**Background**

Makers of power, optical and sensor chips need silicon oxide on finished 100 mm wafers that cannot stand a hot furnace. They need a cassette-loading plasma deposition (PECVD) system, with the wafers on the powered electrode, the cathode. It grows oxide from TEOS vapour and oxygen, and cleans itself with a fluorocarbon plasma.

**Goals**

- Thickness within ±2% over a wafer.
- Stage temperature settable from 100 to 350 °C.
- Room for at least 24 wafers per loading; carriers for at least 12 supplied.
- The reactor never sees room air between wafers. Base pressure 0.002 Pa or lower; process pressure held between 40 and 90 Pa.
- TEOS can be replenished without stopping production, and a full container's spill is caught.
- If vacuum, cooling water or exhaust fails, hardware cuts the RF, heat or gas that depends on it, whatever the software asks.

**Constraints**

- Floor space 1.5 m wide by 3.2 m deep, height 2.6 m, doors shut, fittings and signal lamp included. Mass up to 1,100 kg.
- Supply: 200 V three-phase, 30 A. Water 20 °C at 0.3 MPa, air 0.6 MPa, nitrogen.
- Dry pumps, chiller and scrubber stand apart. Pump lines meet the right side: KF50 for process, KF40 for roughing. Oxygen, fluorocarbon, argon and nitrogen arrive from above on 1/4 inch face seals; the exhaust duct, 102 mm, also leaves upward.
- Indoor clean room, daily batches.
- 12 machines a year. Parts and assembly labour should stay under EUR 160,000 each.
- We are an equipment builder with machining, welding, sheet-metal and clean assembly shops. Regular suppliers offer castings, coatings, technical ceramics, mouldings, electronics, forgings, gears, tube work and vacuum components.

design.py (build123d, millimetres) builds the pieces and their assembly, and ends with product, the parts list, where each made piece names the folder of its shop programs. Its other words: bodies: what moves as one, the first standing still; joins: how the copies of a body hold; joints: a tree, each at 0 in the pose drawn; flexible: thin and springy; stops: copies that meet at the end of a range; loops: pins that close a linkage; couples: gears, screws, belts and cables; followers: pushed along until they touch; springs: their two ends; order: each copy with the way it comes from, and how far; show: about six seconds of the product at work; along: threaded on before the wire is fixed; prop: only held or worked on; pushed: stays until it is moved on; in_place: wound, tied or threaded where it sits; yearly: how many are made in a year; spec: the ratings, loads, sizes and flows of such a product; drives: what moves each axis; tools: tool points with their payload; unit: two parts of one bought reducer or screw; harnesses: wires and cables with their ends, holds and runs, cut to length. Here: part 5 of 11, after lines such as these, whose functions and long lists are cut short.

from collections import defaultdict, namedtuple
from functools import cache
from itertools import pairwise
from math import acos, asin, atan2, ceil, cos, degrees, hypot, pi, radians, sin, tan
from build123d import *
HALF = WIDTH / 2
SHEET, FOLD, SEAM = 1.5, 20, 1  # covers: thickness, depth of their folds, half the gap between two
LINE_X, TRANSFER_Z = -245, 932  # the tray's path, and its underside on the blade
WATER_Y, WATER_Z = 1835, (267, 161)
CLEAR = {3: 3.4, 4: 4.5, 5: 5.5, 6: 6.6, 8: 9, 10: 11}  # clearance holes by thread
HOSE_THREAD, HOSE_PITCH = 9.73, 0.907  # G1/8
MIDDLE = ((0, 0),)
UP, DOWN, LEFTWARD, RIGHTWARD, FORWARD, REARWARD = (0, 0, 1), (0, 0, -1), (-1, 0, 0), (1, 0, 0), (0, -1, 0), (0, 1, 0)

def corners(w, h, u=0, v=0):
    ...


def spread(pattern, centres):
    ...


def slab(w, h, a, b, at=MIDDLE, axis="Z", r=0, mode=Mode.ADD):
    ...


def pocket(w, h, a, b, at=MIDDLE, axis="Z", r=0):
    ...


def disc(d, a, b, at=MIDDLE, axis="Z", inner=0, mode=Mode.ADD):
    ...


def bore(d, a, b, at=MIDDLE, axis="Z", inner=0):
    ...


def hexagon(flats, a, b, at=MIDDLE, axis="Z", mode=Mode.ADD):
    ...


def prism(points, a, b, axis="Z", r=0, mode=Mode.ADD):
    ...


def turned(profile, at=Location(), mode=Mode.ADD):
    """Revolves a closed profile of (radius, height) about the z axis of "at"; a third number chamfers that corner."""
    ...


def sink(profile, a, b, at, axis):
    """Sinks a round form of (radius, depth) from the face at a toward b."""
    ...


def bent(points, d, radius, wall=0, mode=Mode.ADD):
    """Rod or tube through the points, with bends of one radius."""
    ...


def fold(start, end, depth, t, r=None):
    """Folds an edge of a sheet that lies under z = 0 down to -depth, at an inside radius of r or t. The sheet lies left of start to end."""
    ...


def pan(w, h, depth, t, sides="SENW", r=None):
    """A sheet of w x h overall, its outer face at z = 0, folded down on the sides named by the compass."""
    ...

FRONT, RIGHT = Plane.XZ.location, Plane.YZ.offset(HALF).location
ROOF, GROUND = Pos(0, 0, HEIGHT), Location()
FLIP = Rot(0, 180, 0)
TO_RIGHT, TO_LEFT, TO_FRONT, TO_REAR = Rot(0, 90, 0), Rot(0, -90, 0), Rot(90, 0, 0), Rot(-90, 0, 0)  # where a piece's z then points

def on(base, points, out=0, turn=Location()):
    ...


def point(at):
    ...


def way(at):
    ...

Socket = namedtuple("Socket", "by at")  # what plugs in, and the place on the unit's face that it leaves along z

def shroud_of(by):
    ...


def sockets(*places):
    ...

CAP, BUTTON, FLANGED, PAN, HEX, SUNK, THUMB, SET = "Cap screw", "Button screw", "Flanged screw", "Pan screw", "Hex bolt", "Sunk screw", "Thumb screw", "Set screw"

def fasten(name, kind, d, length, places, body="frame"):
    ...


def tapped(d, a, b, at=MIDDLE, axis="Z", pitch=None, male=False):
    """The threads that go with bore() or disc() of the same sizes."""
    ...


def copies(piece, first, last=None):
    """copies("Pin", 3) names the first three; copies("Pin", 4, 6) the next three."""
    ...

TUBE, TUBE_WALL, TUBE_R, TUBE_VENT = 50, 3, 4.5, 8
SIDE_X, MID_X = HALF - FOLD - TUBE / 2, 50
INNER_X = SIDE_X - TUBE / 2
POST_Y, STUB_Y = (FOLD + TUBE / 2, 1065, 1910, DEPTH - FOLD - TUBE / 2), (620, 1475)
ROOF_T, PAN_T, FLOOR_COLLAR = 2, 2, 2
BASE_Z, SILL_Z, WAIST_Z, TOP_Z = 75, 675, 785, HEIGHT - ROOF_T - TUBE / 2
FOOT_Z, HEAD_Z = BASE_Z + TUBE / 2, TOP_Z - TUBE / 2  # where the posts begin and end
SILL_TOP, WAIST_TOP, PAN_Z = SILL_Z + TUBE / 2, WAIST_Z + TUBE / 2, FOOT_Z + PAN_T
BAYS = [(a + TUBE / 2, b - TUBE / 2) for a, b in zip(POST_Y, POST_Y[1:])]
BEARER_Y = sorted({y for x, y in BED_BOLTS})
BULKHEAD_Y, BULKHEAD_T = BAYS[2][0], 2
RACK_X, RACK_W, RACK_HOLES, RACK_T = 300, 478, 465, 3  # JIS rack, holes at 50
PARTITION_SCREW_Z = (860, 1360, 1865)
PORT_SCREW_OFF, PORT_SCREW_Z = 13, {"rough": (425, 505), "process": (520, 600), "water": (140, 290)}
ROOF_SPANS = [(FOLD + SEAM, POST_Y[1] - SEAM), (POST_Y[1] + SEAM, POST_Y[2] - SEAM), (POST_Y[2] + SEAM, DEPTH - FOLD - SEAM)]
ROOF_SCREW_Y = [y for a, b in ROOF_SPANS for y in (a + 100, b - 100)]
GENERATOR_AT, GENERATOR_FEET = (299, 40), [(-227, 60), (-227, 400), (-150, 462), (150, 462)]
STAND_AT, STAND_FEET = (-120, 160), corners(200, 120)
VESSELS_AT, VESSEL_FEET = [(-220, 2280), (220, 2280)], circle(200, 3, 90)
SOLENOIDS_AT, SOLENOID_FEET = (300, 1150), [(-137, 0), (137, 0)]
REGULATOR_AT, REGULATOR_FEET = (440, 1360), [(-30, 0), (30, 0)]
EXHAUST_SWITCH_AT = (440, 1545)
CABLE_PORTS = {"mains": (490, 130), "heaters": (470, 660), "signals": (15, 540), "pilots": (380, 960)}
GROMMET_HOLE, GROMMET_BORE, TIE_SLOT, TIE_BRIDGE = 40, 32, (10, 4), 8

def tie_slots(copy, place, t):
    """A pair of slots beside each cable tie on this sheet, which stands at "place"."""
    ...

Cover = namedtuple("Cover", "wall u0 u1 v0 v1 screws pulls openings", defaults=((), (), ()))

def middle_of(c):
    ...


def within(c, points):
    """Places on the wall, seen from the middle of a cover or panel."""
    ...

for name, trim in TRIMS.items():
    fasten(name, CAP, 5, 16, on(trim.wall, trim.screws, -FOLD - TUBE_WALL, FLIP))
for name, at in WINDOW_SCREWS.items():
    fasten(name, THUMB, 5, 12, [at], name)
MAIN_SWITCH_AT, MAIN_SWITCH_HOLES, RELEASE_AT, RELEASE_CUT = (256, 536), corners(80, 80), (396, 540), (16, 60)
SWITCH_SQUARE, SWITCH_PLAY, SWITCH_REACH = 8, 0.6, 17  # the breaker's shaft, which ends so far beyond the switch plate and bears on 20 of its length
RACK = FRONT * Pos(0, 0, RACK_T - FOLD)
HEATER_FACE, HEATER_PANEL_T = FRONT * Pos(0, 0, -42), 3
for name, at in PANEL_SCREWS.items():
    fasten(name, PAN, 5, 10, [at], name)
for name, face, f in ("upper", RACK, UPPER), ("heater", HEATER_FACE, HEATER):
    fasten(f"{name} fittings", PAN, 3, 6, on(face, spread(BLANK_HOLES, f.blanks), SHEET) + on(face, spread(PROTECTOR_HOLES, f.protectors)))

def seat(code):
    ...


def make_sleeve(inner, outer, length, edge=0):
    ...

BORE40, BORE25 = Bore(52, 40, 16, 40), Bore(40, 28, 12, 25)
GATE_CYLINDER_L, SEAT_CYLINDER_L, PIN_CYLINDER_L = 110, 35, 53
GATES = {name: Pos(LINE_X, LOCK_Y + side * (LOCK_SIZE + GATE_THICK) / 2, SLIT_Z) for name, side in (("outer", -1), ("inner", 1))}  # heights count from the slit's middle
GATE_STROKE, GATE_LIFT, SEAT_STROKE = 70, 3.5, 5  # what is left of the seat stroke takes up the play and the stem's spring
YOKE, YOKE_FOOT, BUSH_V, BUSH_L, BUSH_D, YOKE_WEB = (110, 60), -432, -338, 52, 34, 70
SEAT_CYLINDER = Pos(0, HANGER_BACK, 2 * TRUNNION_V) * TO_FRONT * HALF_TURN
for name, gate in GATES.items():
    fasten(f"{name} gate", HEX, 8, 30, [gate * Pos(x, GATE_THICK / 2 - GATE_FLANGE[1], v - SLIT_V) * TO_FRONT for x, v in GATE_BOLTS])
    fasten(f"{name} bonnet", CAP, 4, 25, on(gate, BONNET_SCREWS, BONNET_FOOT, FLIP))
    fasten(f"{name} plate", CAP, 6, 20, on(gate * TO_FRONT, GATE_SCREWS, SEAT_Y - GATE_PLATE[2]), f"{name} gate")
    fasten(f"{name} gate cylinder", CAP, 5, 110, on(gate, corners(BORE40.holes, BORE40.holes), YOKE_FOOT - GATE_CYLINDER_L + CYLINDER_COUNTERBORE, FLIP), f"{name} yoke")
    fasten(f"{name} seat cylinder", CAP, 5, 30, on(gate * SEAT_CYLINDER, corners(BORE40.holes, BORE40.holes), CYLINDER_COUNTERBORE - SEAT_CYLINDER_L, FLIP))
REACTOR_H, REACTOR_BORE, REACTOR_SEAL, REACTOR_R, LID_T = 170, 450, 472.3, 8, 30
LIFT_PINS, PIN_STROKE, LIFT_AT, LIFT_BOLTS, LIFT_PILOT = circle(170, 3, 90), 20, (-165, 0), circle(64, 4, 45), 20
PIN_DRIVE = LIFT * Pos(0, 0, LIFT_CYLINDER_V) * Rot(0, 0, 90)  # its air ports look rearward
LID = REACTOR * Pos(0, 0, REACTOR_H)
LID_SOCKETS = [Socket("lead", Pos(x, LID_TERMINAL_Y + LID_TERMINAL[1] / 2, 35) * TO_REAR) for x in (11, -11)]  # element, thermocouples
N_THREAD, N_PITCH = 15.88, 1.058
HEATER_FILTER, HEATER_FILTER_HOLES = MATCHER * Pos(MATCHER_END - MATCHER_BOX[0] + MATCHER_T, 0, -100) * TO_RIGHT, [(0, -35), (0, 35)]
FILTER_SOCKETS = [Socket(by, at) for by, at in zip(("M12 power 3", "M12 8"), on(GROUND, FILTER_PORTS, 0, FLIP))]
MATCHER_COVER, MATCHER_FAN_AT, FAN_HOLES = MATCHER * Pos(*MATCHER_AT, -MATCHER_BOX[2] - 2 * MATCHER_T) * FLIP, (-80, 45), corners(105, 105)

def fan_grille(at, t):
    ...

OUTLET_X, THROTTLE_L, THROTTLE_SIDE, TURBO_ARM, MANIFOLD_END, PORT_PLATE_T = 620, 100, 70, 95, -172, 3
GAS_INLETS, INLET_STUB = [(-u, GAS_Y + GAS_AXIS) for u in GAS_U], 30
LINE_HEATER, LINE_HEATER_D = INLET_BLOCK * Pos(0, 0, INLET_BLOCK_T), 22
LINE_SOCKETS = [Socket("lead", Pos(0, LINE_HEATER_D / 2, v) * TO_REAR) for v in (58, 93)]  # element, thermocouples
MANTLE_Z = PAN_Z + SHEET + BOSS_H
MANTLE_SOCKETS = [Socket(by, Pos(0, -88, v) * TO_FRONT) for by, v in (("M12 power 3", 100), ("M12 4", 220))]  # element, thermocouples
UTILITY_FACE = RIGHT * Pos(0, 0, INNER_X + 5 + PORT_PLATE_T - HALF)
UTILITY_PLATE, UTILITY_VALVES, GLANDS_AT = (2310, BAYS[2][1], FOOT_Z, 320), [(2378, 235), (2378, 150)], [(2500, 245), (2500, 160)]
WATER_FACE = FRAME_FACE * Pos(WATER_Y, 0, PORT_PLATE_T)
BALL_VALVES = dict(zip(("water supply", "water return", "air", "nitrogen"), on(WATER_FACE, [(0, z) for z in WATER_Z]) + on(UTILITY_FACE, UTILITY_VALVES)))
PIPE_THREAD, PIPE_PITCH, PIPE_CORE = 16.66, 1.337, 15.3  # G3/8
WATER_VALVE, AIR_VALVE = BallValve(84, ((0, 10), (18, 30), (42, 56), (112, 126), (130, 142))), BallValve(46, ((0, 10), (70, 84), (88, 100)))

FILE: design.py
MANIFOLD, MANIFOLD_PORTS = (30, 150), (-50, -85, -120)
WATER_PLATE_V = sum(PORT_SCREW_Z["water"]) / 2
WATER_PLATE_SCREWS = [(POST_Y[2] - PORT_SCREW_OFF - WATER_Y, z - WATER_PLATE_V) for z in PORT_SCREW_Z["water"]]


@cache
def make_water_plate():
    with BuildPart() as plate:
        slab(126, 250, -PORT_PLATE_T, 0, [(8, 0)], r=3)
        bore(17, -PORT_PLATE_T, 0, [(0, z - WATER_PLATE_V) for z in WATER_Z])
        bore(CLEAR[5], -PORT_PLATE_T, 0, WATER_PLATE_SCREWS)
    return plate.part

@cache
def make_utility_plate():
    c = Cover(UTILITY_FACE, *UTILITY_PLATE)
    with BuildPart() as plate:
        slab(c.u1 - c.u0, c.v1 - c.v0, -PORT_PLATE_T, 0)
        bore(17, -PORT_PLATE_T, 0, within(c, UTILITY_VALVES))
        bore(32.5, -PORT_PLATE_T, 0, within(c, GLANDS_AT))
    return plate.part


@cache
def make_ball_valve(size):
    length, stem = size.nuts[-1][1], [(0, size.ball)]
    with BuildPart() as valve:
        disc(PIPE_THREAD, -15, 0)
        disc(14, 0, length)
        for a, b in size.nuts:
            hexagon(21, a, b)
        slab(26, 26, size.ball - 19, size.ball + 19, r=4)
        disc(16, 0, 22, stem, "Y")
        bore(9, -15, length)
        bore(8.1, 8, 22, stem, "Y")
        bore(11.1, 8, 11.1, stem, "Y")
    return valve.part


@cache
def make_valve_handle():
    with BuildPart() as handle:
        slab(18, 76, 26, 46, [(0, 2)], "Y", r=7)
        fillet(handle.edges().group_by(Axis.Y)[-1], 3)
        disc(8, 8, 26, axis="Y")
        disc(11, 8, 11, axis="Y")  # the stem cannot blow out
    return handle.part


FLOW_SWITCH_V, FITTING_H = -27, 20  # the switch lies behind the three branches


@cache
def make_water_manifold():
    side, length = MANIFOLD
    with BuildPart() as block:
        slab(side, side, -length, 0)
        bore(PIPE_THREAD, -14, 0)
        sink([(PIPE_CORE / 2, 0), (PIPE_CORE / 2, length - 20), (0, length - 20 + 0.3 * PIPE_CORE)], 0, -length, MIDDLE, "Z")
        bore(HOSE_THREAD, 0, side, [(0, v) for v in (FLOW_SWITCH_V, *MANIFOLD_PORTS)], "Y")
    return block.part


MANIFOLDS = on(WATER_FACE, [(0, z) for z in WATER_Z], -PORT_PLATE_T, Rot(0, 0, 90))  # their ports look forward
MANIFOLD_FITTINGS = [at * Pos(0, MANIFOLD[0] / 2, v) * TO_REAR for at in MANIFOLDS for v in MANIFOLD_PORTS]
DRAIN_PLUG, FLOW_SWITCH = (at * Pos(0, MANIFOLD[0] / 2, FLOW_SWITCH_V) * TO_REAR for at in MANIFOLDS)
FLOW_SOCKET = Socket("M12 4", Pos(0, 0, 55))
HOSE_SOCKETS, HOSE_SOCKET_L = on(UTILITY_FACE, UTILITY_VALVES, -PORT_PLATE_T, FLIP), 32


@cache
def make_flow_switch():
    with BuildPart() as unit:
        disc(5, -16, -6)
        disc(HOSE_THREAD, -6, 0)
        hexagon(17, 0, 10)
        disc(24, 10, FLOW_SOCKET.at.position.Z)
        sockets(FLOW_SOCKET)
    return unit.part


@cache
def make_hose_socket():
    with BuildPart() as fitting:
        hexagon(22, 0, 18)
        disc(13, 18, HOSE_SOCKET_L)
        bore(PIPE_THREAD, 0, 14)
        bore(6, 14, HOSE_SOCKET_L)
    return fitting.part


@cache
def make_hose_fitting():
    with BuildPart() as fitting:
        disc(HOSE_THREAD, -7, 0)
        hexagon(14, 0, 8)
        disc(13, 8, FITTING_H)
        bore(6, -7, FITTING_H)
    return fitting.part


@cache
def make_cable_gland():
    with BuildPart() as gland:
        disc(32, -12, 0)
        hexagon(40, 0, 8)
        turned([(0, 8), (19, 8), (19, 30), (14, 40), (0, 40)])
        bore(18, -12, 40)
    return gland.part


BALL_VALVE, BALL_VALVE_THREAD = "stainless ball valve 3/8 with tube fittings, quarter turn", tapped(PIPE_THREAD, 0, -15, pitch=PIPE_PITCH, male=True)
VALVE_STEMS = [at * Pos(0, 0, size.ball) for at, size in zip(BALL_VALVES.values(), (WATER_VALVE, WATER_VALVE, AIR_VALVE, AIR_VALVE))]
VALVE_BODIES = copies("Water valve", 2) + copies("Air valve", 2)
fasten("water plate", PAN, 5, 10, on(WATER_FACE * Pos(0, WATER_PLATE_V), WATER_PLATE_SCREWS))

# ================================================================ Roof
FAN_AT, DUCT_AT, DUCT_D = (300, 600), (0, 2350), 101.6


def roof_sheet(k):
    """Its origin is the middle of its front edge."""
    y0, y1 = ROOF_SPANS[k]
    slab(2 * (HALF - FOLD - SEAM), y1 - y0, -ROOF_T, 0, [(0, (y1 - y0) / 2)], r=2)
    bore(6.5, -ROOF_T, 0, [(x, y - y0) for x in (-SIDE_X, SIDE_X) for y in ROOF_SCREW_Y[2 * k:2 * k + 2]])


@cache
def make_front_roof():
    with BuildPart() as roof:
        roof_sheet(0)
        pocket(160, 6, -ROOF_T, 0, [(LINE_X + x, 200 + 14 * k) for x in (-90, 90) for k in range(16)], r=2.9)  # air for the filter unit
        fan_grille((FAN_AT[0], FAN_AT[1] - ROOF_SPANS[0][0]), ROOF_T)
    return roof.part


@cache
def make_middle_roof():
    with BuildPart() as roof:
        roof_sheet(1)
        pocket(160, 6, -ROOF_T, 0, [(LINE_X + x, 300 + 14 * k) for x in (-90, 90) for k in range(12)], r=2.9)
    return roof.part


@cache
def make_rear_roof():
    front = [(0, -ROOF_SPANS[2][0])]
    with BuildPart() as roof:
        roof_sheet(2)
        bore(15, -ROOF_T, 0, spread(GAS_INLETS, front))
        bore(DUCT_D - 4, -ROOF_T, 0, spread([DUCT_AT], front))
    return roof.part


@cache
def make_duct_collar():
    return make_sleeve(DUCT_D - 4, DUCT_D, 60)


FAN_LEAD = Socket("lead", Pos(-60, 35, -25) * TO_LEFT)


@cache
def make_cabinet_fan():
    with BuildPart() as fan:
        slab(120, 120, -38, 0, r=6)
        bore(114, -38, 0, inner=50)
        slab(116, 6, -38, -34)
        slab(6, 116, -38, -34)
        bore(4, -10, 0, FAN_HOLES)
        sockets(FAN_LEAD)
    return fan.part


fasten("roof", PAN, 5, 10, on(ROOF, [(x, y) for x in (-SIDE_X, SIDE_X) for y in ROOF_SCREW_Y]))
fasten("fan", PAN, 4, 10, on(ROOF * Pos(*FAN_AT), FAN_HOLES))


# ================================================================ Instruments behind the lower windows
GENERATOR, GENERATOR_BOX, GENERATOR_LIFT = Pos(*GENERATOR_AT, PAN_Z), (430, 450, 132), 13
GENERATOR_DISPLAY = (45, 102)
GENERATOR_SOCKETS = {name: Socket(by, Pos(x, GENERATOR_BOX[1], v) * TO_REAR) for name, by, x, v in (
    ("control", "D-sub 9", -185, 110), ("interlock", "M8 4", -185, 70), ("mains", "M12 power 3", -130, 50), ("water in", "fitting", 130, 40), ("water out", "fitting", 160, 40))}
GENERATOR_JACK = Pos(0, GENERATOR_BOX[1], 60) * TO_REAR


@cache
def make_rf_generator():
    """Its origin lies on the floor under the middle of its face."""
    w, d, h = GENERATOR_BOX
    with BuildPart() as unit:
        slab(w, d, 3, GENERATOR_LIFT + h, [(0, d / 2)], r=2)
        slab(w + 22, d + 12, 0, 3, [(-11, d / 2 + 16)], r=2)
        bore(CLEAR[5], 0, 3, GENERATOR_FEET)
        slab(112, 48, -2, 0, [GENERATOR_DISPLAY], "Y", r=4)
        pocket(70, 22, -2, -0.5, spread([(-7, 3)], [GENERATOR_DISPLAY]), "Y")
        pocket(62, 3, 0, 3, [(x, v + 6 * k) for x in (-140, -70) for v in (32, 62, 92, 120) for k in range(3)], "Y")
        pocket(88, 3, 0, 3, [(x, v + 6 * k) for x in (20, 120) for v in (24, 50) for k in range(3)], "Y")
        slab(13, 11, -2, 0, [(122 + 22 * i, 84 + 18 * j) for i in range(3) for j in range(3)], "Y", r=2)
        for x in (-190, 190):
            bent([(x, 0, 38), (x, -26, 38), (x, -26, 122), (x, 0, 122)], 9, 10)
        turned([(0, 0), (N_THREAD / 2, 0), (N_THREAD / 2, 18), (0, 18)], GENERATOR_JACK)  # N jack
        sockets(*GENERATOR_SOCKETS.values())
    return unit.part


fasten("generator", PAN, 5, 10, on(GENERATOR, GENERATOR_FEET, 3))
STAND_FACE, STAND_T = FRONT * Pos(0, 0, -63), 3
STAND = Cover(STAND_FACE, STAND_AT[0] - 125, STAND_AT[0] + 125, PAN_Z, 445)
Instrument = namedtuple("Instrument", "w h u v display keys")
TURBO_CONTROLLER = Instrument(212, 110, -111, 370, (61, 14, -51, 35), [(27, -16), (49, -16), (0, 40), (0, 27), (27, 42), (49, 42), (27, 25), (49, 25)])
PRESSURE_CONTROLLER = Instrument(240, 90, -120, 180, (76, 16, -35, 2), [(-50, -25), (-30, -25), (-5, -22), (38, -18), (38, -32), (58, -4), (58, -18), (58, -32)])


INSTRUMENT_DEPTH = 180
TURBO_SOCKETS, PRESSURE_SOCKETS = ({name: Socket(by, Pos(u, v, -INSTRUMENT_DEPTH) * FLIP) for name, by, u, v in rear} for rear in (
    (("mains", "C13", 70, 28), ("pump", "M17 8", 70, -20), ("control", "D-sub 9", 15, 0)),
    (("supply", "pluggable 5.08 3", -20, 20), ("control", "D-sub 9", -20, -15), ("limit", "M8 4", 15, 20), ("motor", "D-sub 15", 45, -15), ("gauge", "D-sub 9", 85, -15))))


def instrument_screws(i):
    return corners(i.w - 12, i.h - 24)


@cache
def make_instrument_stand():
    c, h = STAND, STAND.v1 - STAND.v0
    with BuildPart() as stand:
        pan(c.u1 - c.u0, h, 175, STAND_T, "S")
        bore(CLEAR[5], -h, 0, [(x, STAND_FACE.position.Y - STAND_AT[1] - y) for x, y in STAND_FEET], "Y")
        for i in TURBO_CONTROLLER, PRESSURE_CONTROLLER:
            pocket(i.w - 25, i.h - 9, -STAND_T, 0, within(c, [(i.u, i.v)]))
            bore(4, -STAND_T, 0, within(c, spread(instrument_screws(i), [(i.u, i.v)])))
    return stand.part


def instrument_case(i):
    slab(i.w, i.h, 0, 3, r=2)
    slab(i.w - 26, i.h - 10, -INSTRUMENT_DEPTH, 0)
    slab(13, 10, 3, 5, i.keys, r=1.5)
    pocket(*i.display[:2], 1.5, 3, [i.display[2:]])
    bore(CLEAR[4], 0, 3, instrument_screws(i))


@cache
def make_turbo_controller():
    with BuildPart() as unit:
        instrument_case(TURBO_CONTROLLER)
        pocket(TURBO_CONTROLLER.w, 1.5, 2, 3, [(0, 14)])
        sockets(*TURBO_SOCKETS.values())
    return unit.part


@cache
def make_pressure_controller():
    with BuildPart() as unit:
        instrument_case(PRESSURE_CONTROLLER)
        disc(16, 3, 9, [(-93, -30)])  # key lock
        slab(2, 20, 9, 30, [(-93, -30)])
        sockets(*PRESSURE_SOCKETS.values())
    return unit.part


TURBO_FRONT, PRESSURE_FRONT = (STAND_FACE * Pos(i.u, i.v) for i in (TURBO_CONTROLLER, PRESSURE_CONTROLLER))
fasten("stand", PAN, 5, 10, on(GROUND * Pos(*STAND_AT), STAND_FEET, PAN_Z + STAND_T))
fasten("instruments", PAN, 4, 10, on(TURBO_FRONT, instrument_screws(TURBO_CONTROLLER), 3) + on(PRESSURE_FRONT, instrument_screws(PRESSURE_CONTROLLER), 3))

# ================================================================ Electrical bay
PARTITION_T = 2
BAY_FACE = Plane.YZ.offset(MID_X + TUBE / 2 + PARTITION_T).location
PARTITION = Cover(BAY_FACE, POST_Y[0] - 15, POST_Y[1] + 15, WAIST_TOP + 2, HEAD_Z - 3, [(y, z) for y in POST_Y[:2] for z in PARTITION_SCREW_Z])
RAIL_U, RAIL_L, RAIL_V, DUCT_V, DUCT_HOLES = 630, 700, (1700, 1470, 1240, 1010), (1815, 1585, 1355, 1125, 895), [(-320, 0), (320, 0)]
RAIL_SCREW_PITCH = 210
RAIL_SCREWS = [((k - 1.5) * RAIL_SCREW_PITCH, 0) for k in range(4)]
DUCT_W, DUCT_H, DUCT_WALL, DUCT_SLOT, FINGER_PITCH = 60, 100, 1.5, 12, 25
RISER_U, RISER_WINDOW = [RAIL_U + side * (RAIL_L + DUCT_W) / 2 for side in (-1, 1)], 375  # the upright ducts; fingers are broken out so far from their middle
DUCTS, RISERS = on(BAY_FACE, [(RAIL_U, v) for v in DUCT_V]), [BAY_FACE * Pos(u, DUCT_V[2]) * Rot(0, 0, turn) for u, turn in zip(RISER_U, (-90, 90))]
DUCT_SCREWS = [*spread(RAIL_SCREWS, [(RAIL_U, v) for v in RAIL_V]), *spread(DUCT_HOLES, [(RAIL_U, v) for v in DUCT_V]), *((u, DUCT_V[2] + v) for u in RISER_U for v, _ in DUCT_HOLES)]
PARTITION_PORT = (150, DUCT_V[2] + RISER_WINDOW)  # to the heater panel
BOARD, BOARD_AT, BOARD_HOLES, STANDOFF_H = (100, 160, 1.6), (150, 1470), corners(88, 148), 10
BOARD_R, INTERLOCKS = 2, ("WATER", "EXHAUST", "AIR", "VACUUM", "GATE", "LID")
BOARD_HEADERS = {"J1": (41, 37), "J2": (-41, 37), "J3": (-41, -37), "J4": (41, -37)}


@cache
def make_partition():
    c = PARTITION
    with BuildPart() as plate:
        slab(c.u1 - c.u0, c.v1 - c.v0, -PARTITION_T, 0, r=3)
        bore(6.5, -PARTITION_T, 0, within(c, c.screws))
        bore(4, -PARTITION_T, 0, within(c, DUCT_SCREWS))
        bore(4.2, -PARTITION_T, 0, within(c, spread(BOARD_HOLES, [BOARD_AT])))
        bore(GROMMET_HOLE, -PARTITION_T, 0, within(c, [PARTITION_PORT]))
        tie_slots("Partition-1", middle_of(c), PARTITION_T)
    return plate.part


@cache
def make_din_rail():
    half = [(13.5, 0), (13.5, 6.5), (17.5, 6.5), (17.5, 7.5), (12.5, 7.5), (12.5, 1)]  # top hat 35 x 7.5
    with BuildPart() as rail:
        prism(half + [(-u, v) for u, v in half[::-1]], -RAIL_L / 2, RAIL_L / 2, "X")
        bore(CLEAR[4], 0, 1, RAIL_SCREWS)
    return rail.part


def slotted_duct(length):
    reach = int((length / 2 - DUCT_SLOT) // FINGER_PITCH)
    slab(length, DUCT_W, 0, DUCT_H)
    pocket(length, DUCT_W - 2 * DUCT_WALL, 1, DUCT_H - DUCT_WALL)
    pocket(DUCT_SLOT, DUCT_H - 10, -DUCT_W, DUCT_W, [(FINGER_PITCH * k, DUCT_H / 2) for k in range(-reach, reach + 1)], "Y")
    bore(CLEAR[4], 0, 1, DUCT_HOLES)
    bore(12, DUCT_H - DUCT_WALL, DUCT_H, DUCT_HOLES)


@cache
def make_wiring_duct():
    with BuildPart() as duct:
        slotted_duct(RAIL_L)
    return duct.part


@cache
def make_riser_duct():
    """Its wall is cut away where the level ducts meet it."""
    with BuildPart() as duct:
        slotted_duct(DUCT_V[0] - DUCT_V[-1] + DUCT_W)
        pocket(4 * FINGER_PITCH, DUCT_H - 6, 0, DUCT_W, [(v - DUCT_V[2], DUCT_H / 2) for v in DUCT_V], "Y")
        pocket(2 * FINGER_PITCH, DUCT_H - 10, -DUCT_W, 0, [(side * RISER_WINDOW, DUCT_H / 2) for side in (-1, 1)], "Y")
    return duct.part


# Devices on the rails. Wires enter above and below, in tiers of so many poles, the first tier at "level" over the partition.
RailUnit = namedtuple("RailUnit", "w h d poles tiers level")
PLC, IO_MODULE, SAFETY_RELAY, SUPPLY = RailUnit(130, 90, 90, 24, 2, 45), RailUnit(75, 90, 90, 18, 2, 45), RailUnit(45, 100, 118, 10, 2, 45), RailUnit(63, 125, 120, 4, 1, 60)
DRIVER, HEATER_RELAY, BREAKER = RailUnit(35, 110, 95, 7, 2, 25), RailUnit(22.5, 100, 105, 2, 1, 60), RailUnit(36, 85, 78, 2, 1, 45)
CONTACTOR, MAINS_FILTER, STRIP = RailUnit(60, 85, 98, 6, 1, 60), RailUnit(120, 110, 90, 4, 1, 55), RailUnit(248, 56, 52, 40, 1, 28)
LINK_STRIP = RailUnit(37, 56, 52, 6, 1, 28)
TIER_PITCH = 8
Device = namedtuple("Device", "copy unit rail u")
DEVICES = {f"{tag}{k}": Device(f"{piece}-{k}", unit, rail, u) for tag, piece, unit, rail, places in (
    ("A", "PLC", PLC, 0, [375]), ("IO", "IO module", IO_MODULE, 0, [480, 556, 632]), ("KS", "Safety relay", SAFETY_RELAY, 0, [767]), ("G", "Power supply", SUPPLY, 0, [905]),
    ("D", "Stepper driver", DRIVER, 1, range(355, 556, 50)), ("V", "Heater relay", HEATER_RELAY, 1, range(655, 906, 50)),
    ("Q", "Branch breaker", BREAKER, 2, range(330, 531, 50)), ("K", "Contactor", CONTACTOR, 2, [730, 655, 580]),
    ("Z", "Mains filter", MAINS_FILTER, 2, [845]), ("X", "Terminal strip", STRIP, 3, [455, 780]), ("XL", "Link strip", LINK_STRIP, 3, [925])) for k, u in enumerate(places, 1)}


def terminal(unit, side, number):
    tier, pole = divmod(number - 1, unit.poles)
    return (pole + 0.5) * unit.w / unit.poles - unit.w / 2, side * unit.h / 2, unit.level + tier * TIER_PITCH


@cache
def make_rail_unit(u):
    """It snaps onto the rail."""
    entries = [terminal(u, 1, k + 1) for k in range(u.poles * u.tiers)]
    mouth, shoulder = min(7, 0.7 * u.w / u.poles), 0.7 * u.d
    with BuildPart() as unit:
        slab(u.w, u.h, 7.5, shoulder)
        slab(u.w, u.h - 28, shoulder, u.d)
        bore(min(4, mouth), shoulder - 3, shoulder, [(x, side * (y - 7)) for x, y, z in entries[:u.poles] for side in (-1, 1)])
        for side in (-1, 1):
            pocket(mouth, mouth, *sorted((side * u.h / 2, side * (u.h / 2 - 3))), [(x, z) for x, y, z in entries], "Y")
            prism([(side * y, z) for y, z in ((17.6, 7.5), (17.6, 6.5), (17, 6.5), (17.6, 3), (19, 3), (19, 7.5))], -u.w / 2, u.w / 2, "X")
    return unit.part


def on_rails(unit):
    return on(BAY_FACE, [(d.u, RAIL_V[d.rail]) for d in DEVICES.values() if d.unit is unit])


@cache
def make_interlock_board():
    with BuildPart() as board:
        slab(*BOARD[:2], 0, BOARD[2], r=BOARD_R)
        bore(3.2, 0, BOARD[2], BOARD_HOLES)
    return board.part


BREAKER_PLATE, BREAKER_HOLES = Cover(Plane.YZ.offset(INNER_X).location, POST_Y[0], STUB_Y[0], 430, 640), [(0, -55), (0, 55)]
BREAKER_POLES = {"L1": (-25, 25), "L2": (0, 25), "L3": (25, 25)}
MAIN_BREAKER = "three-pole earth leakage breaker 200 V 30 A with rotary operator and 8 mm square shaft"


@cache
def make_breaker_plate():
    c = BREAKER_PLATE
    with BuildPart() as plate:
        pan(c.u1 - c.u0, c.v1 - c.v0, FOLD, PAN_T, "SN")
        bore(4, -PAN_T, 0, within(c, spread(BREAKER_HOLES, [MAIN_SWITCH_AT])))
        tie_slots("Breaker plate-1", middle_of(c), PAN_T)
    return plate.part


@cache
def make_main_breaker():
    with BuildPart() as breaker:
        slab(75, 130, 0, 42, r=2)
        slab(75, 80, 42, 58, r=2)
        bore(20.1, 42, 58)
        bore(CLEAR[4], 0, 42, BREAKER_HOLES)
        bore(9, 4, 42, BREAKER_HOLES)
        bore(8, 34, 42, corners(50, 110))
        for side in (-1, 1):
            pocket(10, 10, *sorted((side * 62, side * 65)), BREAKER_POLES.values(), "Y")
    return breaker.part


@cache
def make_breaker_shaft():
    with BuildPart() as shaft:
        disc(20, 42, 58)
        slab(SWITCH_SQUARE, SWITCH_SQUARE, 58, HALF - INNER_X + SHEET + SWITCH_REACH)
        chamfer(shaft.edges().group_by(Axis.Z)[-1], 1)
    return shaft.part


BULKHEAD_FACE = FRONT * Pos(0, 0, -BULKHEAD_Y)
STATIONS, PORT_LEVELS = [10.5 * k - 110.25 for k in range(22)], {"A": 22, "B": 11}  # each valve has two push-in ports on the underside
BANK_SOCKETS = {"coils": Socket("D-sub 37", Pos(-122, 0, 17) * TO_LEFT * Rot(0, 0, 90)), "permit": Socket("M8 4", Pos(-105, 35, 17) * TO_REAR), "air": Socket("fitting", Pos(20, 35, 17) * TO_REAR),
                "dump": Socket("M8 4", Pos(-65, 65, 17) * TO_REAR)}
REGULATOR_SOCKETS = {"in": Socket("fitting", Pos(0, -35, 52)), "out": Socket("fitting", Pos(-21, -46, 30) * TO_LEFT), "switch": Socket("M8 4", Pos(-21, -24, 30) * TO_LEFT)}
EXHAUST_SOCKET, EXHAUST_TAP = Socket("M8 4", Pos(-18, 0, 37) * TO_LEFT), 3


@cache
def make_solenoid_bank():
    with BuildPart() as bank:
        slab(290, 70, 0, 4, r=3)
        slab(244, 70, 4, 30)
        slab(10, 60, 30, 62, [(u, 0) for u in STATIONS])
        slab(44, 30, 4, 56, [(-65, 50)])  # the dump valve, through which the cylinders' stations get their air
        bore(6, -35, -32, [(u, v) for u in STATIONS for v in PORT_LEVELS.values()], "Y")
        sockets(*BANK_SOCKETS.values())
        bore(CLEAR[4], 0, 4, SOLENOID_FEET)
    return bank.part


@cache
def make_air_regulator():
    with BuildPart() as regulator:
        slab(76, 70, 0, 4, [(0, -25)], r=3)
        slab(42, 44, 4, 52, [(0, -35)], r=4)
        disc(36, -140, 25, [(0, 30)], "Y")
        disc(38, 21, 40, [(-35, 30)], "X")  # its dial faces a sight slot in the side
        bore(CLEAR[4], 0, 4, REGULATOR_FEET)
        sockets(*REGULATOR_SOCKETS.values())
    return regulator.part


@cache
def make_exhaust_switch():
    with BuildPart() as switch:
        slab(76, 40, 0, 4, r=3)
        disc(70, -18, 18, [(0, 37)], "X")
        bore(CLEAR[4], 0, 4, REGULATOR_FEET)
        sockets(EXHAUST_SOCKET)
        bore(EXHAUST_TAP, 0, 10)  # it senses the gas cabinet through the bulkhead
    return switch.part


fasten("partition", PAN, 5, 10, on(BAY_FACE, PARTITION.screws))
fasten("rails", BUTTON, 4, 8, on(BAY_FACE, DUCT_SCREWS, 1))
fasten("board", PAN, 3, 6, on(BAY_FACE * Pos(*BOARD_AT), BOARD_HOLES, STANDOFF_H - PARTITION_T + BOARD[2]))
fasten("breaker", PAN, 4, 10, on(BREAKER_PLATE.wall * Pos(*MAIN_SWITCH_AT), BREAKER_HOLES, 4))
fasten("pneumatics", BUTTON, 4, 8, on(BULKHEAD_FACE, spread(SOLENOID_FEET, [SOLENOIDS_AT]) + spread(REGULATOR_FEET, [REGULATOR_AT, EXHAUST_SWITCH_AT]), 4))
RAIL_UNITS = [[d.copy for d in DEVICES.values() if d.rail == rail] for rail in range(len(RAIL_V))]

# ---------------------------------------------------------------- Cable ways
# Two troughs hang under the bearers: the left one for signals, motors and air, the right one for the heaters' mains.
TROUGH_X, TROUGH_Y, TROUGH_Z, TROUGH_W, TROUGH_RIM, TROUGH_T = (15, 470), (720, 1780), 645, 80, 50, 2
TROUGHS = [Pos(x, TROUGH_Y[0], TROUGH_Z) * FLIP for x in TROUGH_X]
LacingBar = namedtuple("LacingBar", "span depth at")  # a U of rod behind a panel, to which its wires are tied
BAR_D, BAR_BEND = 8, 16
UPPER_BAR = LacingBar(420, 90, Pos(RACK_X, BAYS[0][0], HEAD_Z + 12))
HEATER_BAR = LacingBar(580, 115, Pos(-250, BAYS[0][0], 1765))
PANEL_BAR = LacingBar(410, 40, Pos(RACK_X + 5, FOLD, 1160))
GROMMETS = on(BULKHEAD_FACE, CABLE_PORTS.values()) + [BAY_FACE * Pos(*PARTITION_PORT)]
EARTH_STUDS = on(BREAKER_PLATE.wall, [(330, 470), (330, 600)]) + [RIGHT * Pos(960, 1060, -SHEET) * FLIP, *on(RACK, [(330, 1020), (295, 1640)], -RACK_T, FLIP),
                                                                  HEATER_FACE * Pos(-350, 1850, -HEATER_PANEL_T) * FLIP]
STUD_SEAT = 5


def bar_route(bar):
    return [(-bar.span / 2, 0, 0), (-bar.span / 2, bar.depth, 0), (bar.span / 2, bar.depth, 0), (bar.span / 2, 0, 0)]


def make_lacing_bar(bar):
    with BuildPart() as rod:
        bent(bar_route(bar), BAR_D, BAR_BEND)
    return rod.part


@cache
def make_upper_lacing_bar():
    return make_lacing_bar(UPPER_BAR)


@cache
def make_heater_lacing_bar():
    return make_lacing_bar(HEATER_BAR)


@cache
def make_panel_lacing_bar():
    return make_lacing_bar(PANEL_BAR)


TROUGH_OUTLETS, TROUGH_OUTLET = (1320, 1460), (56, 110)  # openings in its floor
TROUGH_DROP = (745, 670)  # y and z of the tie on its wall, from which the outer gate's hoses hang


@cache
def make_cable_trough():
    """One wall runs up to three bearers as hangers; its origin is the middle of its front edge."""
    length, height = TROUGH_Y[1] - TROUGH_Y[0], WAIST_Z - TUBE / 2 - TROUGH_Z
    edges = [-TUBE, *(y - TROUGH_Y[0] + side * 20 for y in BEARER_Y[1:] for side in (-1, 1)), length + TUBE]
    half = TROUGH_W / 2 - 2 * TROUGH_T
    with BuildPart() as trough:
        slab(2 * half, length, -TROUGH_T, 0, [(0, length / 2)])
        fold((half, 0), (half, length), TROUGH_RIM, TROUGH_T)
        fold((-half, length), (-half, 0), height, TROUGH_T)
        for a, b in zip(edges[::2], edges[1::2]):
            pocket(b - a, height, -TROUGH_W, TROUGH_W, [((a + b) / 2, -TROUGH_RIM - height / 2)], "X", r=10)
        pocket(*TROUGH_OUTLET, -TROUGH_T, 0, [(0, y - TROUGH_Y[0]) for y in TROUGH_OUTLETS], r=8)
        tie_slots("Cable trough-1", TROUGHS[0], TROUGH_T)
        pocket(*TIE_SLOT[::-1], 0, TROUGH_W, [(TROUGH_DROP[0] - TROUGH_Y[0] + side * (TIE_BRIDGE + TIE_SLOT[1]) / 2, TROUGH_Z - TROUGH_DROP[1]) for side in (-1, 1)], "X", r=1)
    return trough.part


@cache
def make_grommet(hole=GROMMET_HOLE, clear=GROMMET_BORE, t=PAN_T):
    inner, groove = clear / 2, hole / 2
    with BuildPart() as grommet:
        turned([(inner, 3, 1), (groove + 3, 3, 1), (groove + 3, 0), (groove, 0), (groove, -t), (groove + 0.8, -t), (groove - 1, -t - 4), (inner, -t - 4, 1)])
    return grommet.part


@cache
def make_earth_stud():
    """A weld stud with a collar; its nut clamps the ring terminal."""
    with BuildPart() as stud:
        disc(14, 0, STUD_SEAT)
        disc(6, STUD_SEAT, STUD_SEAT + 10)
        hexagon(10, STUD_SEAT + 1.5, STUD_SEAT + 6.5)
    return stud.part


# ================================================================ Wiring and hoses
# Each harness is a tree of runs between ends and holds. In the ducts, motor cables, signals and mains each keep to a lane of their own.
HARNESSES, USED_TERMINALS, WIRED_AFTER = [], defaultdict(int), "Tower pole-1"
TOP, BOTTOM, FORK_LEAD, CABLE_BEND = 1, -1, 40, 42
BUNDLE_TAPER = 0.008  # a bundle under a lacing bar thins toward its far end
MOTOR_LANE, SIGNAL_LANE, MAINS_LANE = (BAY_FACE.position.X + depth for depth in (15, 48, 83))
FRONT_RISER, REAR_RISER = RISER_U
RISER_MOUTH = DUCT_V[-1] - DUCT_W / 2
TERMINAL_L = {"ferrule": 5, "spade": 12, "ring": 11}
CORE_COLOURS = ["white", "brown", "green", "yellow", "grey", "pink", "blue", "red", "black", "violet"]  # DIN 47100
CORE_COLOURS += ["grey-pink", "red-blue", *(f"{a}-{b}" for a in CORE_COLOURS[:2] for b in CORE_COLOURS[2:])]
# Pins of M8 and M12 sockets: a switch's plus, output and 0 V, as IEC 60947-5-2; a coil and its 0 V; plus and 0 V; a bus drop's plus, 0 V and pair
SWITCH_PINS, COIL_PINS, SUPPLY_PINS, DROP_PINS = (1, 4, 3), (4, 3), (1, 3), (2, 3, 4, 5)
PLUS, MINUS, SIGNAL, PANEL_WIRE = "0.75 mm2 blue", "0.75 mm2 white", "0.34 mm2 blue", "0.25 mm2 blue"
CHANNELS = {**{f"Wiring duct-{k}": (Plane(at), RAIL_L, DUCT_W, DUCT_H) for k, at in enumerate(DUCTS, 1)},
            **{f"Riser duct-{k}": (Plane(at), DUCT_V[0] - DUCT_V[-1] + DUCT_W, DUCT_W, DUCT_H) for k, at in enumerate(RISERS, 1)},
            **{f"Cable trough-{k}": (Plane((x, sum(TROUGH_Y) / 2, TROUGH_Z)), TROUGH_W, TROUGH_Y[1] - TROUGH_Y[0], TROUGH_RIM) for k, x in enumerate(TROUGH_X, 1)}}


def xyz(v):
    return [round(c, 2) + 0.0 for c in Vector(v)]


def channel_round(points):
    """The duct or trough in which most of a way lies, if any."""
    steps = [a + (b - a) * (k / n) for a, b in pairwise(points) for n in [ceil((b - a).length / 10)] for k in range(n)]
    for name, (plane, w, h, depth) in CHANNELS.items():
        if 2 * sum(abs(p.X) < w / 2 and abs(p.Y) < h / 2 and 0 < p.Z < depth for p in map(plane.to_local_coords, steps)) > len(steps):
            return name


def swept(corners_, radius):
    """Points along a way whose corners are rounded."""
    points = corners_[:1]
    for k, (a, b, c) in enumerate(zip(corners_, corners_[1:], corners_[2:])):
        back, ahead = a - b, c - b
        reach = min(radius * tan(radians(179.9 - back.get_angle(ahead)) / 2), back.length / (1 + (k > 0)), ahead.length / (1 + (k < len(corners_) - 3)))
        points += [b + (back.normalized() * (1 - s) ** 2 + ahead.normalized() * s ** 2) * reach for s in (0, 0.25, 0.5, 0.75, 1)]
    return points + corners_[-1:]

class Harness:
    def __init__(self, name, lane=None, after=WIRED_AFTER):
        self.name, self.lane, self.after = name, lane, after
        self.ends, self.holds, self.runs, self.wires, self.cables = {}, {}, [], [], []
        self.anchors, self.rail_pins = {}, defaultdict(dict)
        HARNESSES.append(self)

    def words(self):
        """Free lengths that carry three conductors or more are tied into a bundle."""
        runs = [{"cover": "ties", **run} if run["via"][1] and self.carried(run) > 2 else run for run in self.runs]
        return {"name": self.name, "after": self.after, "ends": self.ends, "holds": self.holds, "runs": runs, "wires": self.wires, "cables": self.cables}

    def carried(self, run):
        side, links = {run["via"][0]}, [{other["via"][0], other["via"][-1]} for other in self.runs if other is not run]
        while reached := [link for link in links if len(link & side) == 1]:
            side = side.union(*reached)
        conductors = [[pin.split(".")[0] for pin in wire[1:3]] for wire in self.wires] + [[cable["from"], cable["to"]] for cable in self.cables]
        return sum((a in side) != (b in side) for a, b in conductors)

    # Ends: the wire leaves along the z axis of "at"
    def end(self, name, copy, by, at, stands=0, **more):
        self.ends[name] = {**({"on": copy} if copy else {}), "by": by, "at": point(at), "out": way(at), "row": xyz(at.x_axis.direction), **more}
        self.anchors[name] = (at * Pos(0, 0, TERMINAL_L.get(by.split()[0], stands))).position, at.z_axis.direction
        return name

    def plug(self, name, copy, unit, socket):
        shroud = shroud_of(socket.by)
        return self.end(name, copy, socket.by, unit * socket.at * Pos(0, 0, shroud.high), shroud.plug, **({"keyed": "label"} if shroud.plug else {}))

    def terminals(self, name, copy, by, places):
        """Single ends at these places, by name or numbered from 1."""
        places = places if isinstance(places, dict) else dict(enumerate(places, 1))
        first, middle = next(iter(places.values())), sum((at.position for at in places.values()), Vector()) / len(places)
        return self.end(name, copy, by, Location(middle, first.orientation), pins={str(pin): point(at) for pin, at in places.items()})

    def earth(self, stud, out):
        seat = EARTH_STUDS[stud - 1] * Pos(0, 0, STUD_SEAT)
        return self.end(f"earth {stud}", f"Earth stud-{stud}", "ring M6", Plane(seat.position, seat.z_axis.direction, out).location)

    def pins(self, tag, side, count=1, first=None):
        """Terminals of a device on the rails: the next free ones, or from "first" on. Those of a wide device are gathered in several ends."""
        device = DEVICES[tag]
        if first is None:
            first = USED_TERMINALS[tag, side] + 1
            USED_TERMINALS[tag, side] += count
        assert first + count - 1 <= device.unit.poles * device.unit.tiers, tag
        name = f"{tag} {'top' if side == TOP else 'bottom'}" + (f" {(first - 1) % device.unit.poles // 8 + 1}" if device.unit.poles > 20 else "")
        self.rail_pins[name, device, side].update(dict.fromkeys(range(first, first + count)))
        return pins_of(name, count, first)

    # Holds
    def hold(self, kind, at, along, **words):
        name = f"{kind} {len(self.holds) + 1}"
        self.holds[name], self.anchors[name] = {**words, "at": xyz(at), "along": xyz(along)}, (Vector(at), Vector(along))
        return name

    def ties(self, copy, along, *places):
        return [self.hold("tie", at, along, tie=copy) for at in places]

    def clips(self, copy, along, *places):
        """Self-adhesive."""
        return [self.hold("clip", at, along, by="tape", on=copy) for at in places]

    def forks(self, along, *places):
        return [self.hold("fork", at, along) for at in places]

    # Runs: ends and holds by name, with the corners between them
    def legs(self, via):
        stops = [k for k, item in enumerate(via) if isinstance(item, str)]
        return [(via[i], [Vector(p) for p in via[i + 1:j]], via[j]) for i, j in pairwise(stops)]

    def lead(self, name, toward):
        """A corner straight out of an end or hold, unless the next one lies there."""
        at, along = self.anchors[name]
        ahead = toward - at
        along = -along if name in self.holds and along.dot(ahead) < 0 else along
        return [] if along.get_angle(ahead) < 12 else [at + along * min(70, 0.4 * ahead.length)]

    def run(self, *via, radius=70, **words):
        """Free lengths, cut to the rounded way."""
        for a, between, b in self.legs(via):
            way_ = [self.anchors[a][0], *between, self.anchors[b][0]]
            points = swept([way_[0], *self.lead(a, way_[1]), *between, *self.lead(b, way_[-2]), way_[-1]], radius)
            led = points[:1]
            for p in points:
                if min((p - led[-1]).length, (p - points[-1]).length) > 25:
                    led.append(p)
            self.runs.append({"via": [a, ceil(sum((q - p).length for p, q in pairwise(points))), *map(xyz, led[1:]), b], **words})

    def fan(self, hold, *ends):
        for end in ends:
            self.run(hold, end)

    def lay(self, *via):
        """In a duct, or dressed by hand."""
        for a, between, b in self.legs(via):
            way_ = [self.anchors[a][0], *between, self.anchors[b][0]]
            duct = channel_round(way_)
            if duct and len(between) == 1 and any(a in (cable["from"], cable["to"]) for cable in self.cables):
                between = [p for p in swept(way_, CABLE_BEND)[2:-1] if (p - way_[-1]).length > 10]
            self.runs.append({"via": [a, 0, *map(xyz, between), b], **({"in": duct} if duct else {"dressed": True})})

    def gather(self, feeders, outlet, bar=None, lead=FORK_LEAD):
        """Joins unfinished runs whose last corners lie by a line through the outlet, at forks or at ties on a bar. Gives the unfinished run that goes on to the outlet."""
        outlet = Vector(outlet)
        trunk, *others = sorted(feeders, key=lambda via: -(Vector(via[-1]) - outlet).length)
        for via in others:
            along = max(map(Vector, (UP, DOWN, LEFTWARD, RIGHTWARD, FORWARD, REARWARD)), key=(outlet - via[-1]).dot)
            at = outlet + along * (lead - along.dot(outlet - via[-1]))
            if len(trunk) > 1 or (at - self.anchors[trunk[0]][0]).length > 15:
                joint_ = self.ties(bar, along, at + Vector(UP) * BUNDLE_TAPER * (at - outlet).length) if bar else self.forks(along, at)
                self.lay(*trunk, *joint_)
                trunk = joint_
            self.lay(*via, *trunk)
        return [*trunk, outlet]

    def duct(self, k, riser, *feeders):
        """Gathers these runs, and the wires of the devices above and below a level duct, toward a riser."""
        feeders = list(feeders)
        for (name, device, side), numbers in self.rail_pins.items():
            if device.rail + (side == BOTTOM) == k:
                face = BAY_FACE * Pos(device.u, RAIL_V[device.rail])
                self.terminals(name, device.copy, "ferrule", {n: face * Pos(*terminal(device.unit, side, n)) * Rot(-90 * side, 0, 0) for n in numbers})
                x, y, _ = self.anchors[name][0]
                slot = RAIL_U + FINGER_PITCH * round((y - RAIL_U) / FINGER_PITCH)
                aside = [(x, slot, DUCT_V[k] - side * (DUCT_W / 2 + 4))] if abs(y - slot) > 3 else []
                feeders.append([name, *aside, (x, slot, DUCT_V[k])])
        room = min(abs(Vector(via[-1]).Y - riser) for via in feeders)
        return self.gather(feeders, (self.lane, riser, DUCT_V[k]), lead=min(max(room - 70, FORK_LEAD), 110))

    # Conductors
    def wire(self, net, pins, size, amps=0.05):
        """From pin to pin."""
        self.wires += [[net, a, b, size, amps] for a, b in pairwise(pins)]

    def supply(self, source, loads, amps):
        """24 V from a pair of terminals to each pair in turn."""
        for net, size, pins in zip(("+24V", "GND"), (PLUS, MINUS), zip(source, *loads)):
            self.wire(net, pins, size, amps)

    def cable(self, kind, a, b, nets, amps=0.05, **more):
        """a and b: the pins of its cores, or an end whose pins count from 1."""
        a, b = ([pin.split(".") for pin in (pins_of(end, len(nets)) if isinstance(end, str) else end)] for end in (a, b))
        cores = [[net, p[1], q[1], *(("green-yellow", 0) if net == "PE" else (colour, load))]
                 for net, p, q, colour, load in zip(nets, a, b, CORE_COLOURS, amps if isinstance(amps, list) else [amps] * len(nets))]
        self.cables.append({"kind": f"{len(nets)}x{kind}", "from": a[0][0], "to": b[0][0], "cores": cores, **more})

    def hose(self, net, a, b, d=6, colour="blue"):
        (a, p), (b, q) = ((*end.split("."), "1")[:2] for end in (a, b))
        self.cables.append({"kind": f"{colour} PU hose {d}x{4 if d == 6 else 2.5}", "d": d, "from": a, "to": b, "cores": [[net, p, q, colour, 0]]})


def pins_of(end, count, first=1):
    return [f"{end}.{k}" for k in range(first, first + count)]


def pinned(end, numbers):
    return [f"{end}.{k}" for k in numbers]


def nets(unit, names):
    """Names of a unit's nets; the supply's keep theirs."""
    return [name if name in ("+24V", "GND", "PE") else f"{unit} {name}".upper().replace(" ", "_") for name in names.split()]


def behind(face, depth, pins):
    return on(face, pins, -depth, FLIP)


def outside(h, gland):
    """An end in the mouth of a gland, from which the site's line goes on."""
    return h.end("site", None, "open", UTILITY_FACE * Pos(*GLANDS_AT[gland - 1], 40) * FLIP)


def port(name, y, du=0, dv=0):
    """A point on the axis of a port in the bulkhead."""
    return CABLE_PORTS[name][0] + du, y, CABLE_PORTS[name][1] + dv


Heater = namedtuple("Heater", "amps way controller limiter")  # its first way on terminal strip 1, and the numbers of its two temperature controllers
HEATERS = {"stage": Heater(7.5, 3, 1, 7), "lid": Heater(3, 9, 2, 8), "exhaust": Heater(1.5, 28, 3, None),
           "mantle 1": Heater(1, 13, 4, 9), "mantle 2": Heater(1, 17, 5, 10), "line": Heater(0.2, 22, 6, 11)}
JACKET_AMPS, JACKET_WAY, THERMOSTAT_WAY = 2, 21, 5  # the jackets' feed on terminal strip 1; the exhaust line's thermostat on the link strip
AirCylinder = namedtuple("AirCylinder", "copy at size length stroke")
CYLINDERS = {**{f"{name} {part}": cylinder for k, (name, gate) in enumerate(GATES.items(), 1) for part, cylinder in (
    ("gate", AirCylinder(f"Gate cylinder-{k}", gate * Pos(0, 0, YOKE_FOOT), BORE40, GATE_CYLINDER_L, GATE_STROKE)),
    ("seat", AirCylinder(f"Seat cylinder-{k}", gate * SEAT_CYLINDER, BORE40, SEAT_CYLINDER_L, SEAT_STROKE)))},
    "pins": AirCylinder("Pin cylinder-1", PIN_DRIVE, BORE25, PIN_CYLINDER_L, PIN_STROKE)}
MANTLES, PHASES = on(GROUND, VESSELS_AT, MANTLE_Z), dict(zip(BREAKER_POLES, ("brown", "black", "grey")))
PANEL_PINS, PANEL_PAIR = corners(9, 9), [(-5, 0), (5, 0)]
UPPER_LACE, HEATER_LACE, PANEL_LACE = ((bar.at * Pos(0, bar.depth)).position for bar in (UPPER_BAR, HEATER_BAR, PANEL_BAR))


def heater_plugs(h, k):
    """The heaters' ends: 0 for their elements, 1 for their thermocouples."""
    return {"stage": h.plug("stage", "Heater filter-1", HEATER_FILTER, FILTER_SOCKETS[k]), "lid": h.plug("lid", "Lid heater-1", LID * Pos(0, 0, LID_T), LID_SOCKETS[k]),
            "line": h.plug("line", "Line heater-1", LINE_HEATER, LINE_SOCKETS[k]),
            **{f"mantle {n}": h.plug(f"mantle {n}", f"Heating mantle-{n}", at, MANTLE_SOCKETS[k]) for n, at in enumerate(MANTLES, 1)}}


def breaker_poles(h, side):
    breaker = BREAKER_PLATE.wall * Pos(*MAIN_SWITCH_AT)
    return h.terminals("Q0", "Main breaker-1", "ferrule", {pole: breaker * Pos(u, side * 65, out) * Rot(-90 * side, 0, 0) for pole, (u, out) in BREAKER_POLES.items()})


# ---------------------------------------------------------------- 200 V
GENERATOR_WAY, TURBO_WAY, EARTH_WAY = 33, 36, 25  # on terminal strip 1


def wire_mains():
    """The site's cable, from its gland along the floor to the main breaker."""
    h = Harness("Mains")
    site, breaker, stud = outside(h, 1), breaker_poles(h, BOTTOM), h.earth(1, DOWN)
    stripped = h.end("sheath", None, "strip", Pos(529, 440, 450) * TO_REAR, along=FORWARD)
    h.cable("6 rubber cable", site, stripped, [*PHASES, "PE"], 20, d=17.5)
    for phase, colour in PHASES.items():
        h.wire(phase, [f"{stripped}.{phase[1]}", f"{breaker}.{phase}"], f"6 mm2 {colour}", 20)
    h.wire("PE", [f"{stripped}.4", f"{stud}.1"], "6 mm2 green-yellow", 0)
    fork, = h.forks(REARWARD, (535, 370, 420))
    h.run(site, h.hold("gland", (535, *GLANDS_AT[0]), RIGHTWARD, by="Cable gland-1"), (400, *GLANDS_AT[0]), (400, 2330, 200), *h.ties("Rear floor-1", REARWARD, (490, 2080, 111)),
          port("mains", 1990), port("mains", 1910), (490, 1860, 111), *h.ties("Middle floor-1", REARWARD, (490, 1650, 111), (490, 1250, 111)),
          *h.ties("Front floor-1", REARWARD, (490, 950, 111), (490, 700, 111)), (490, 565, 111), (540, 578, 450), *h.ties("Breaker plate-1", REARWARD, (529, 470, 450)), stripped, radius=100)
    h.lay(stripped, fork, (545, MAIN_SWITCH_AT[0], 420), breaker)
    h.lay(fork, (535, 352, 420), (535, 352, 350), (526, 330, 350), stud)  # the earth core has the most slack
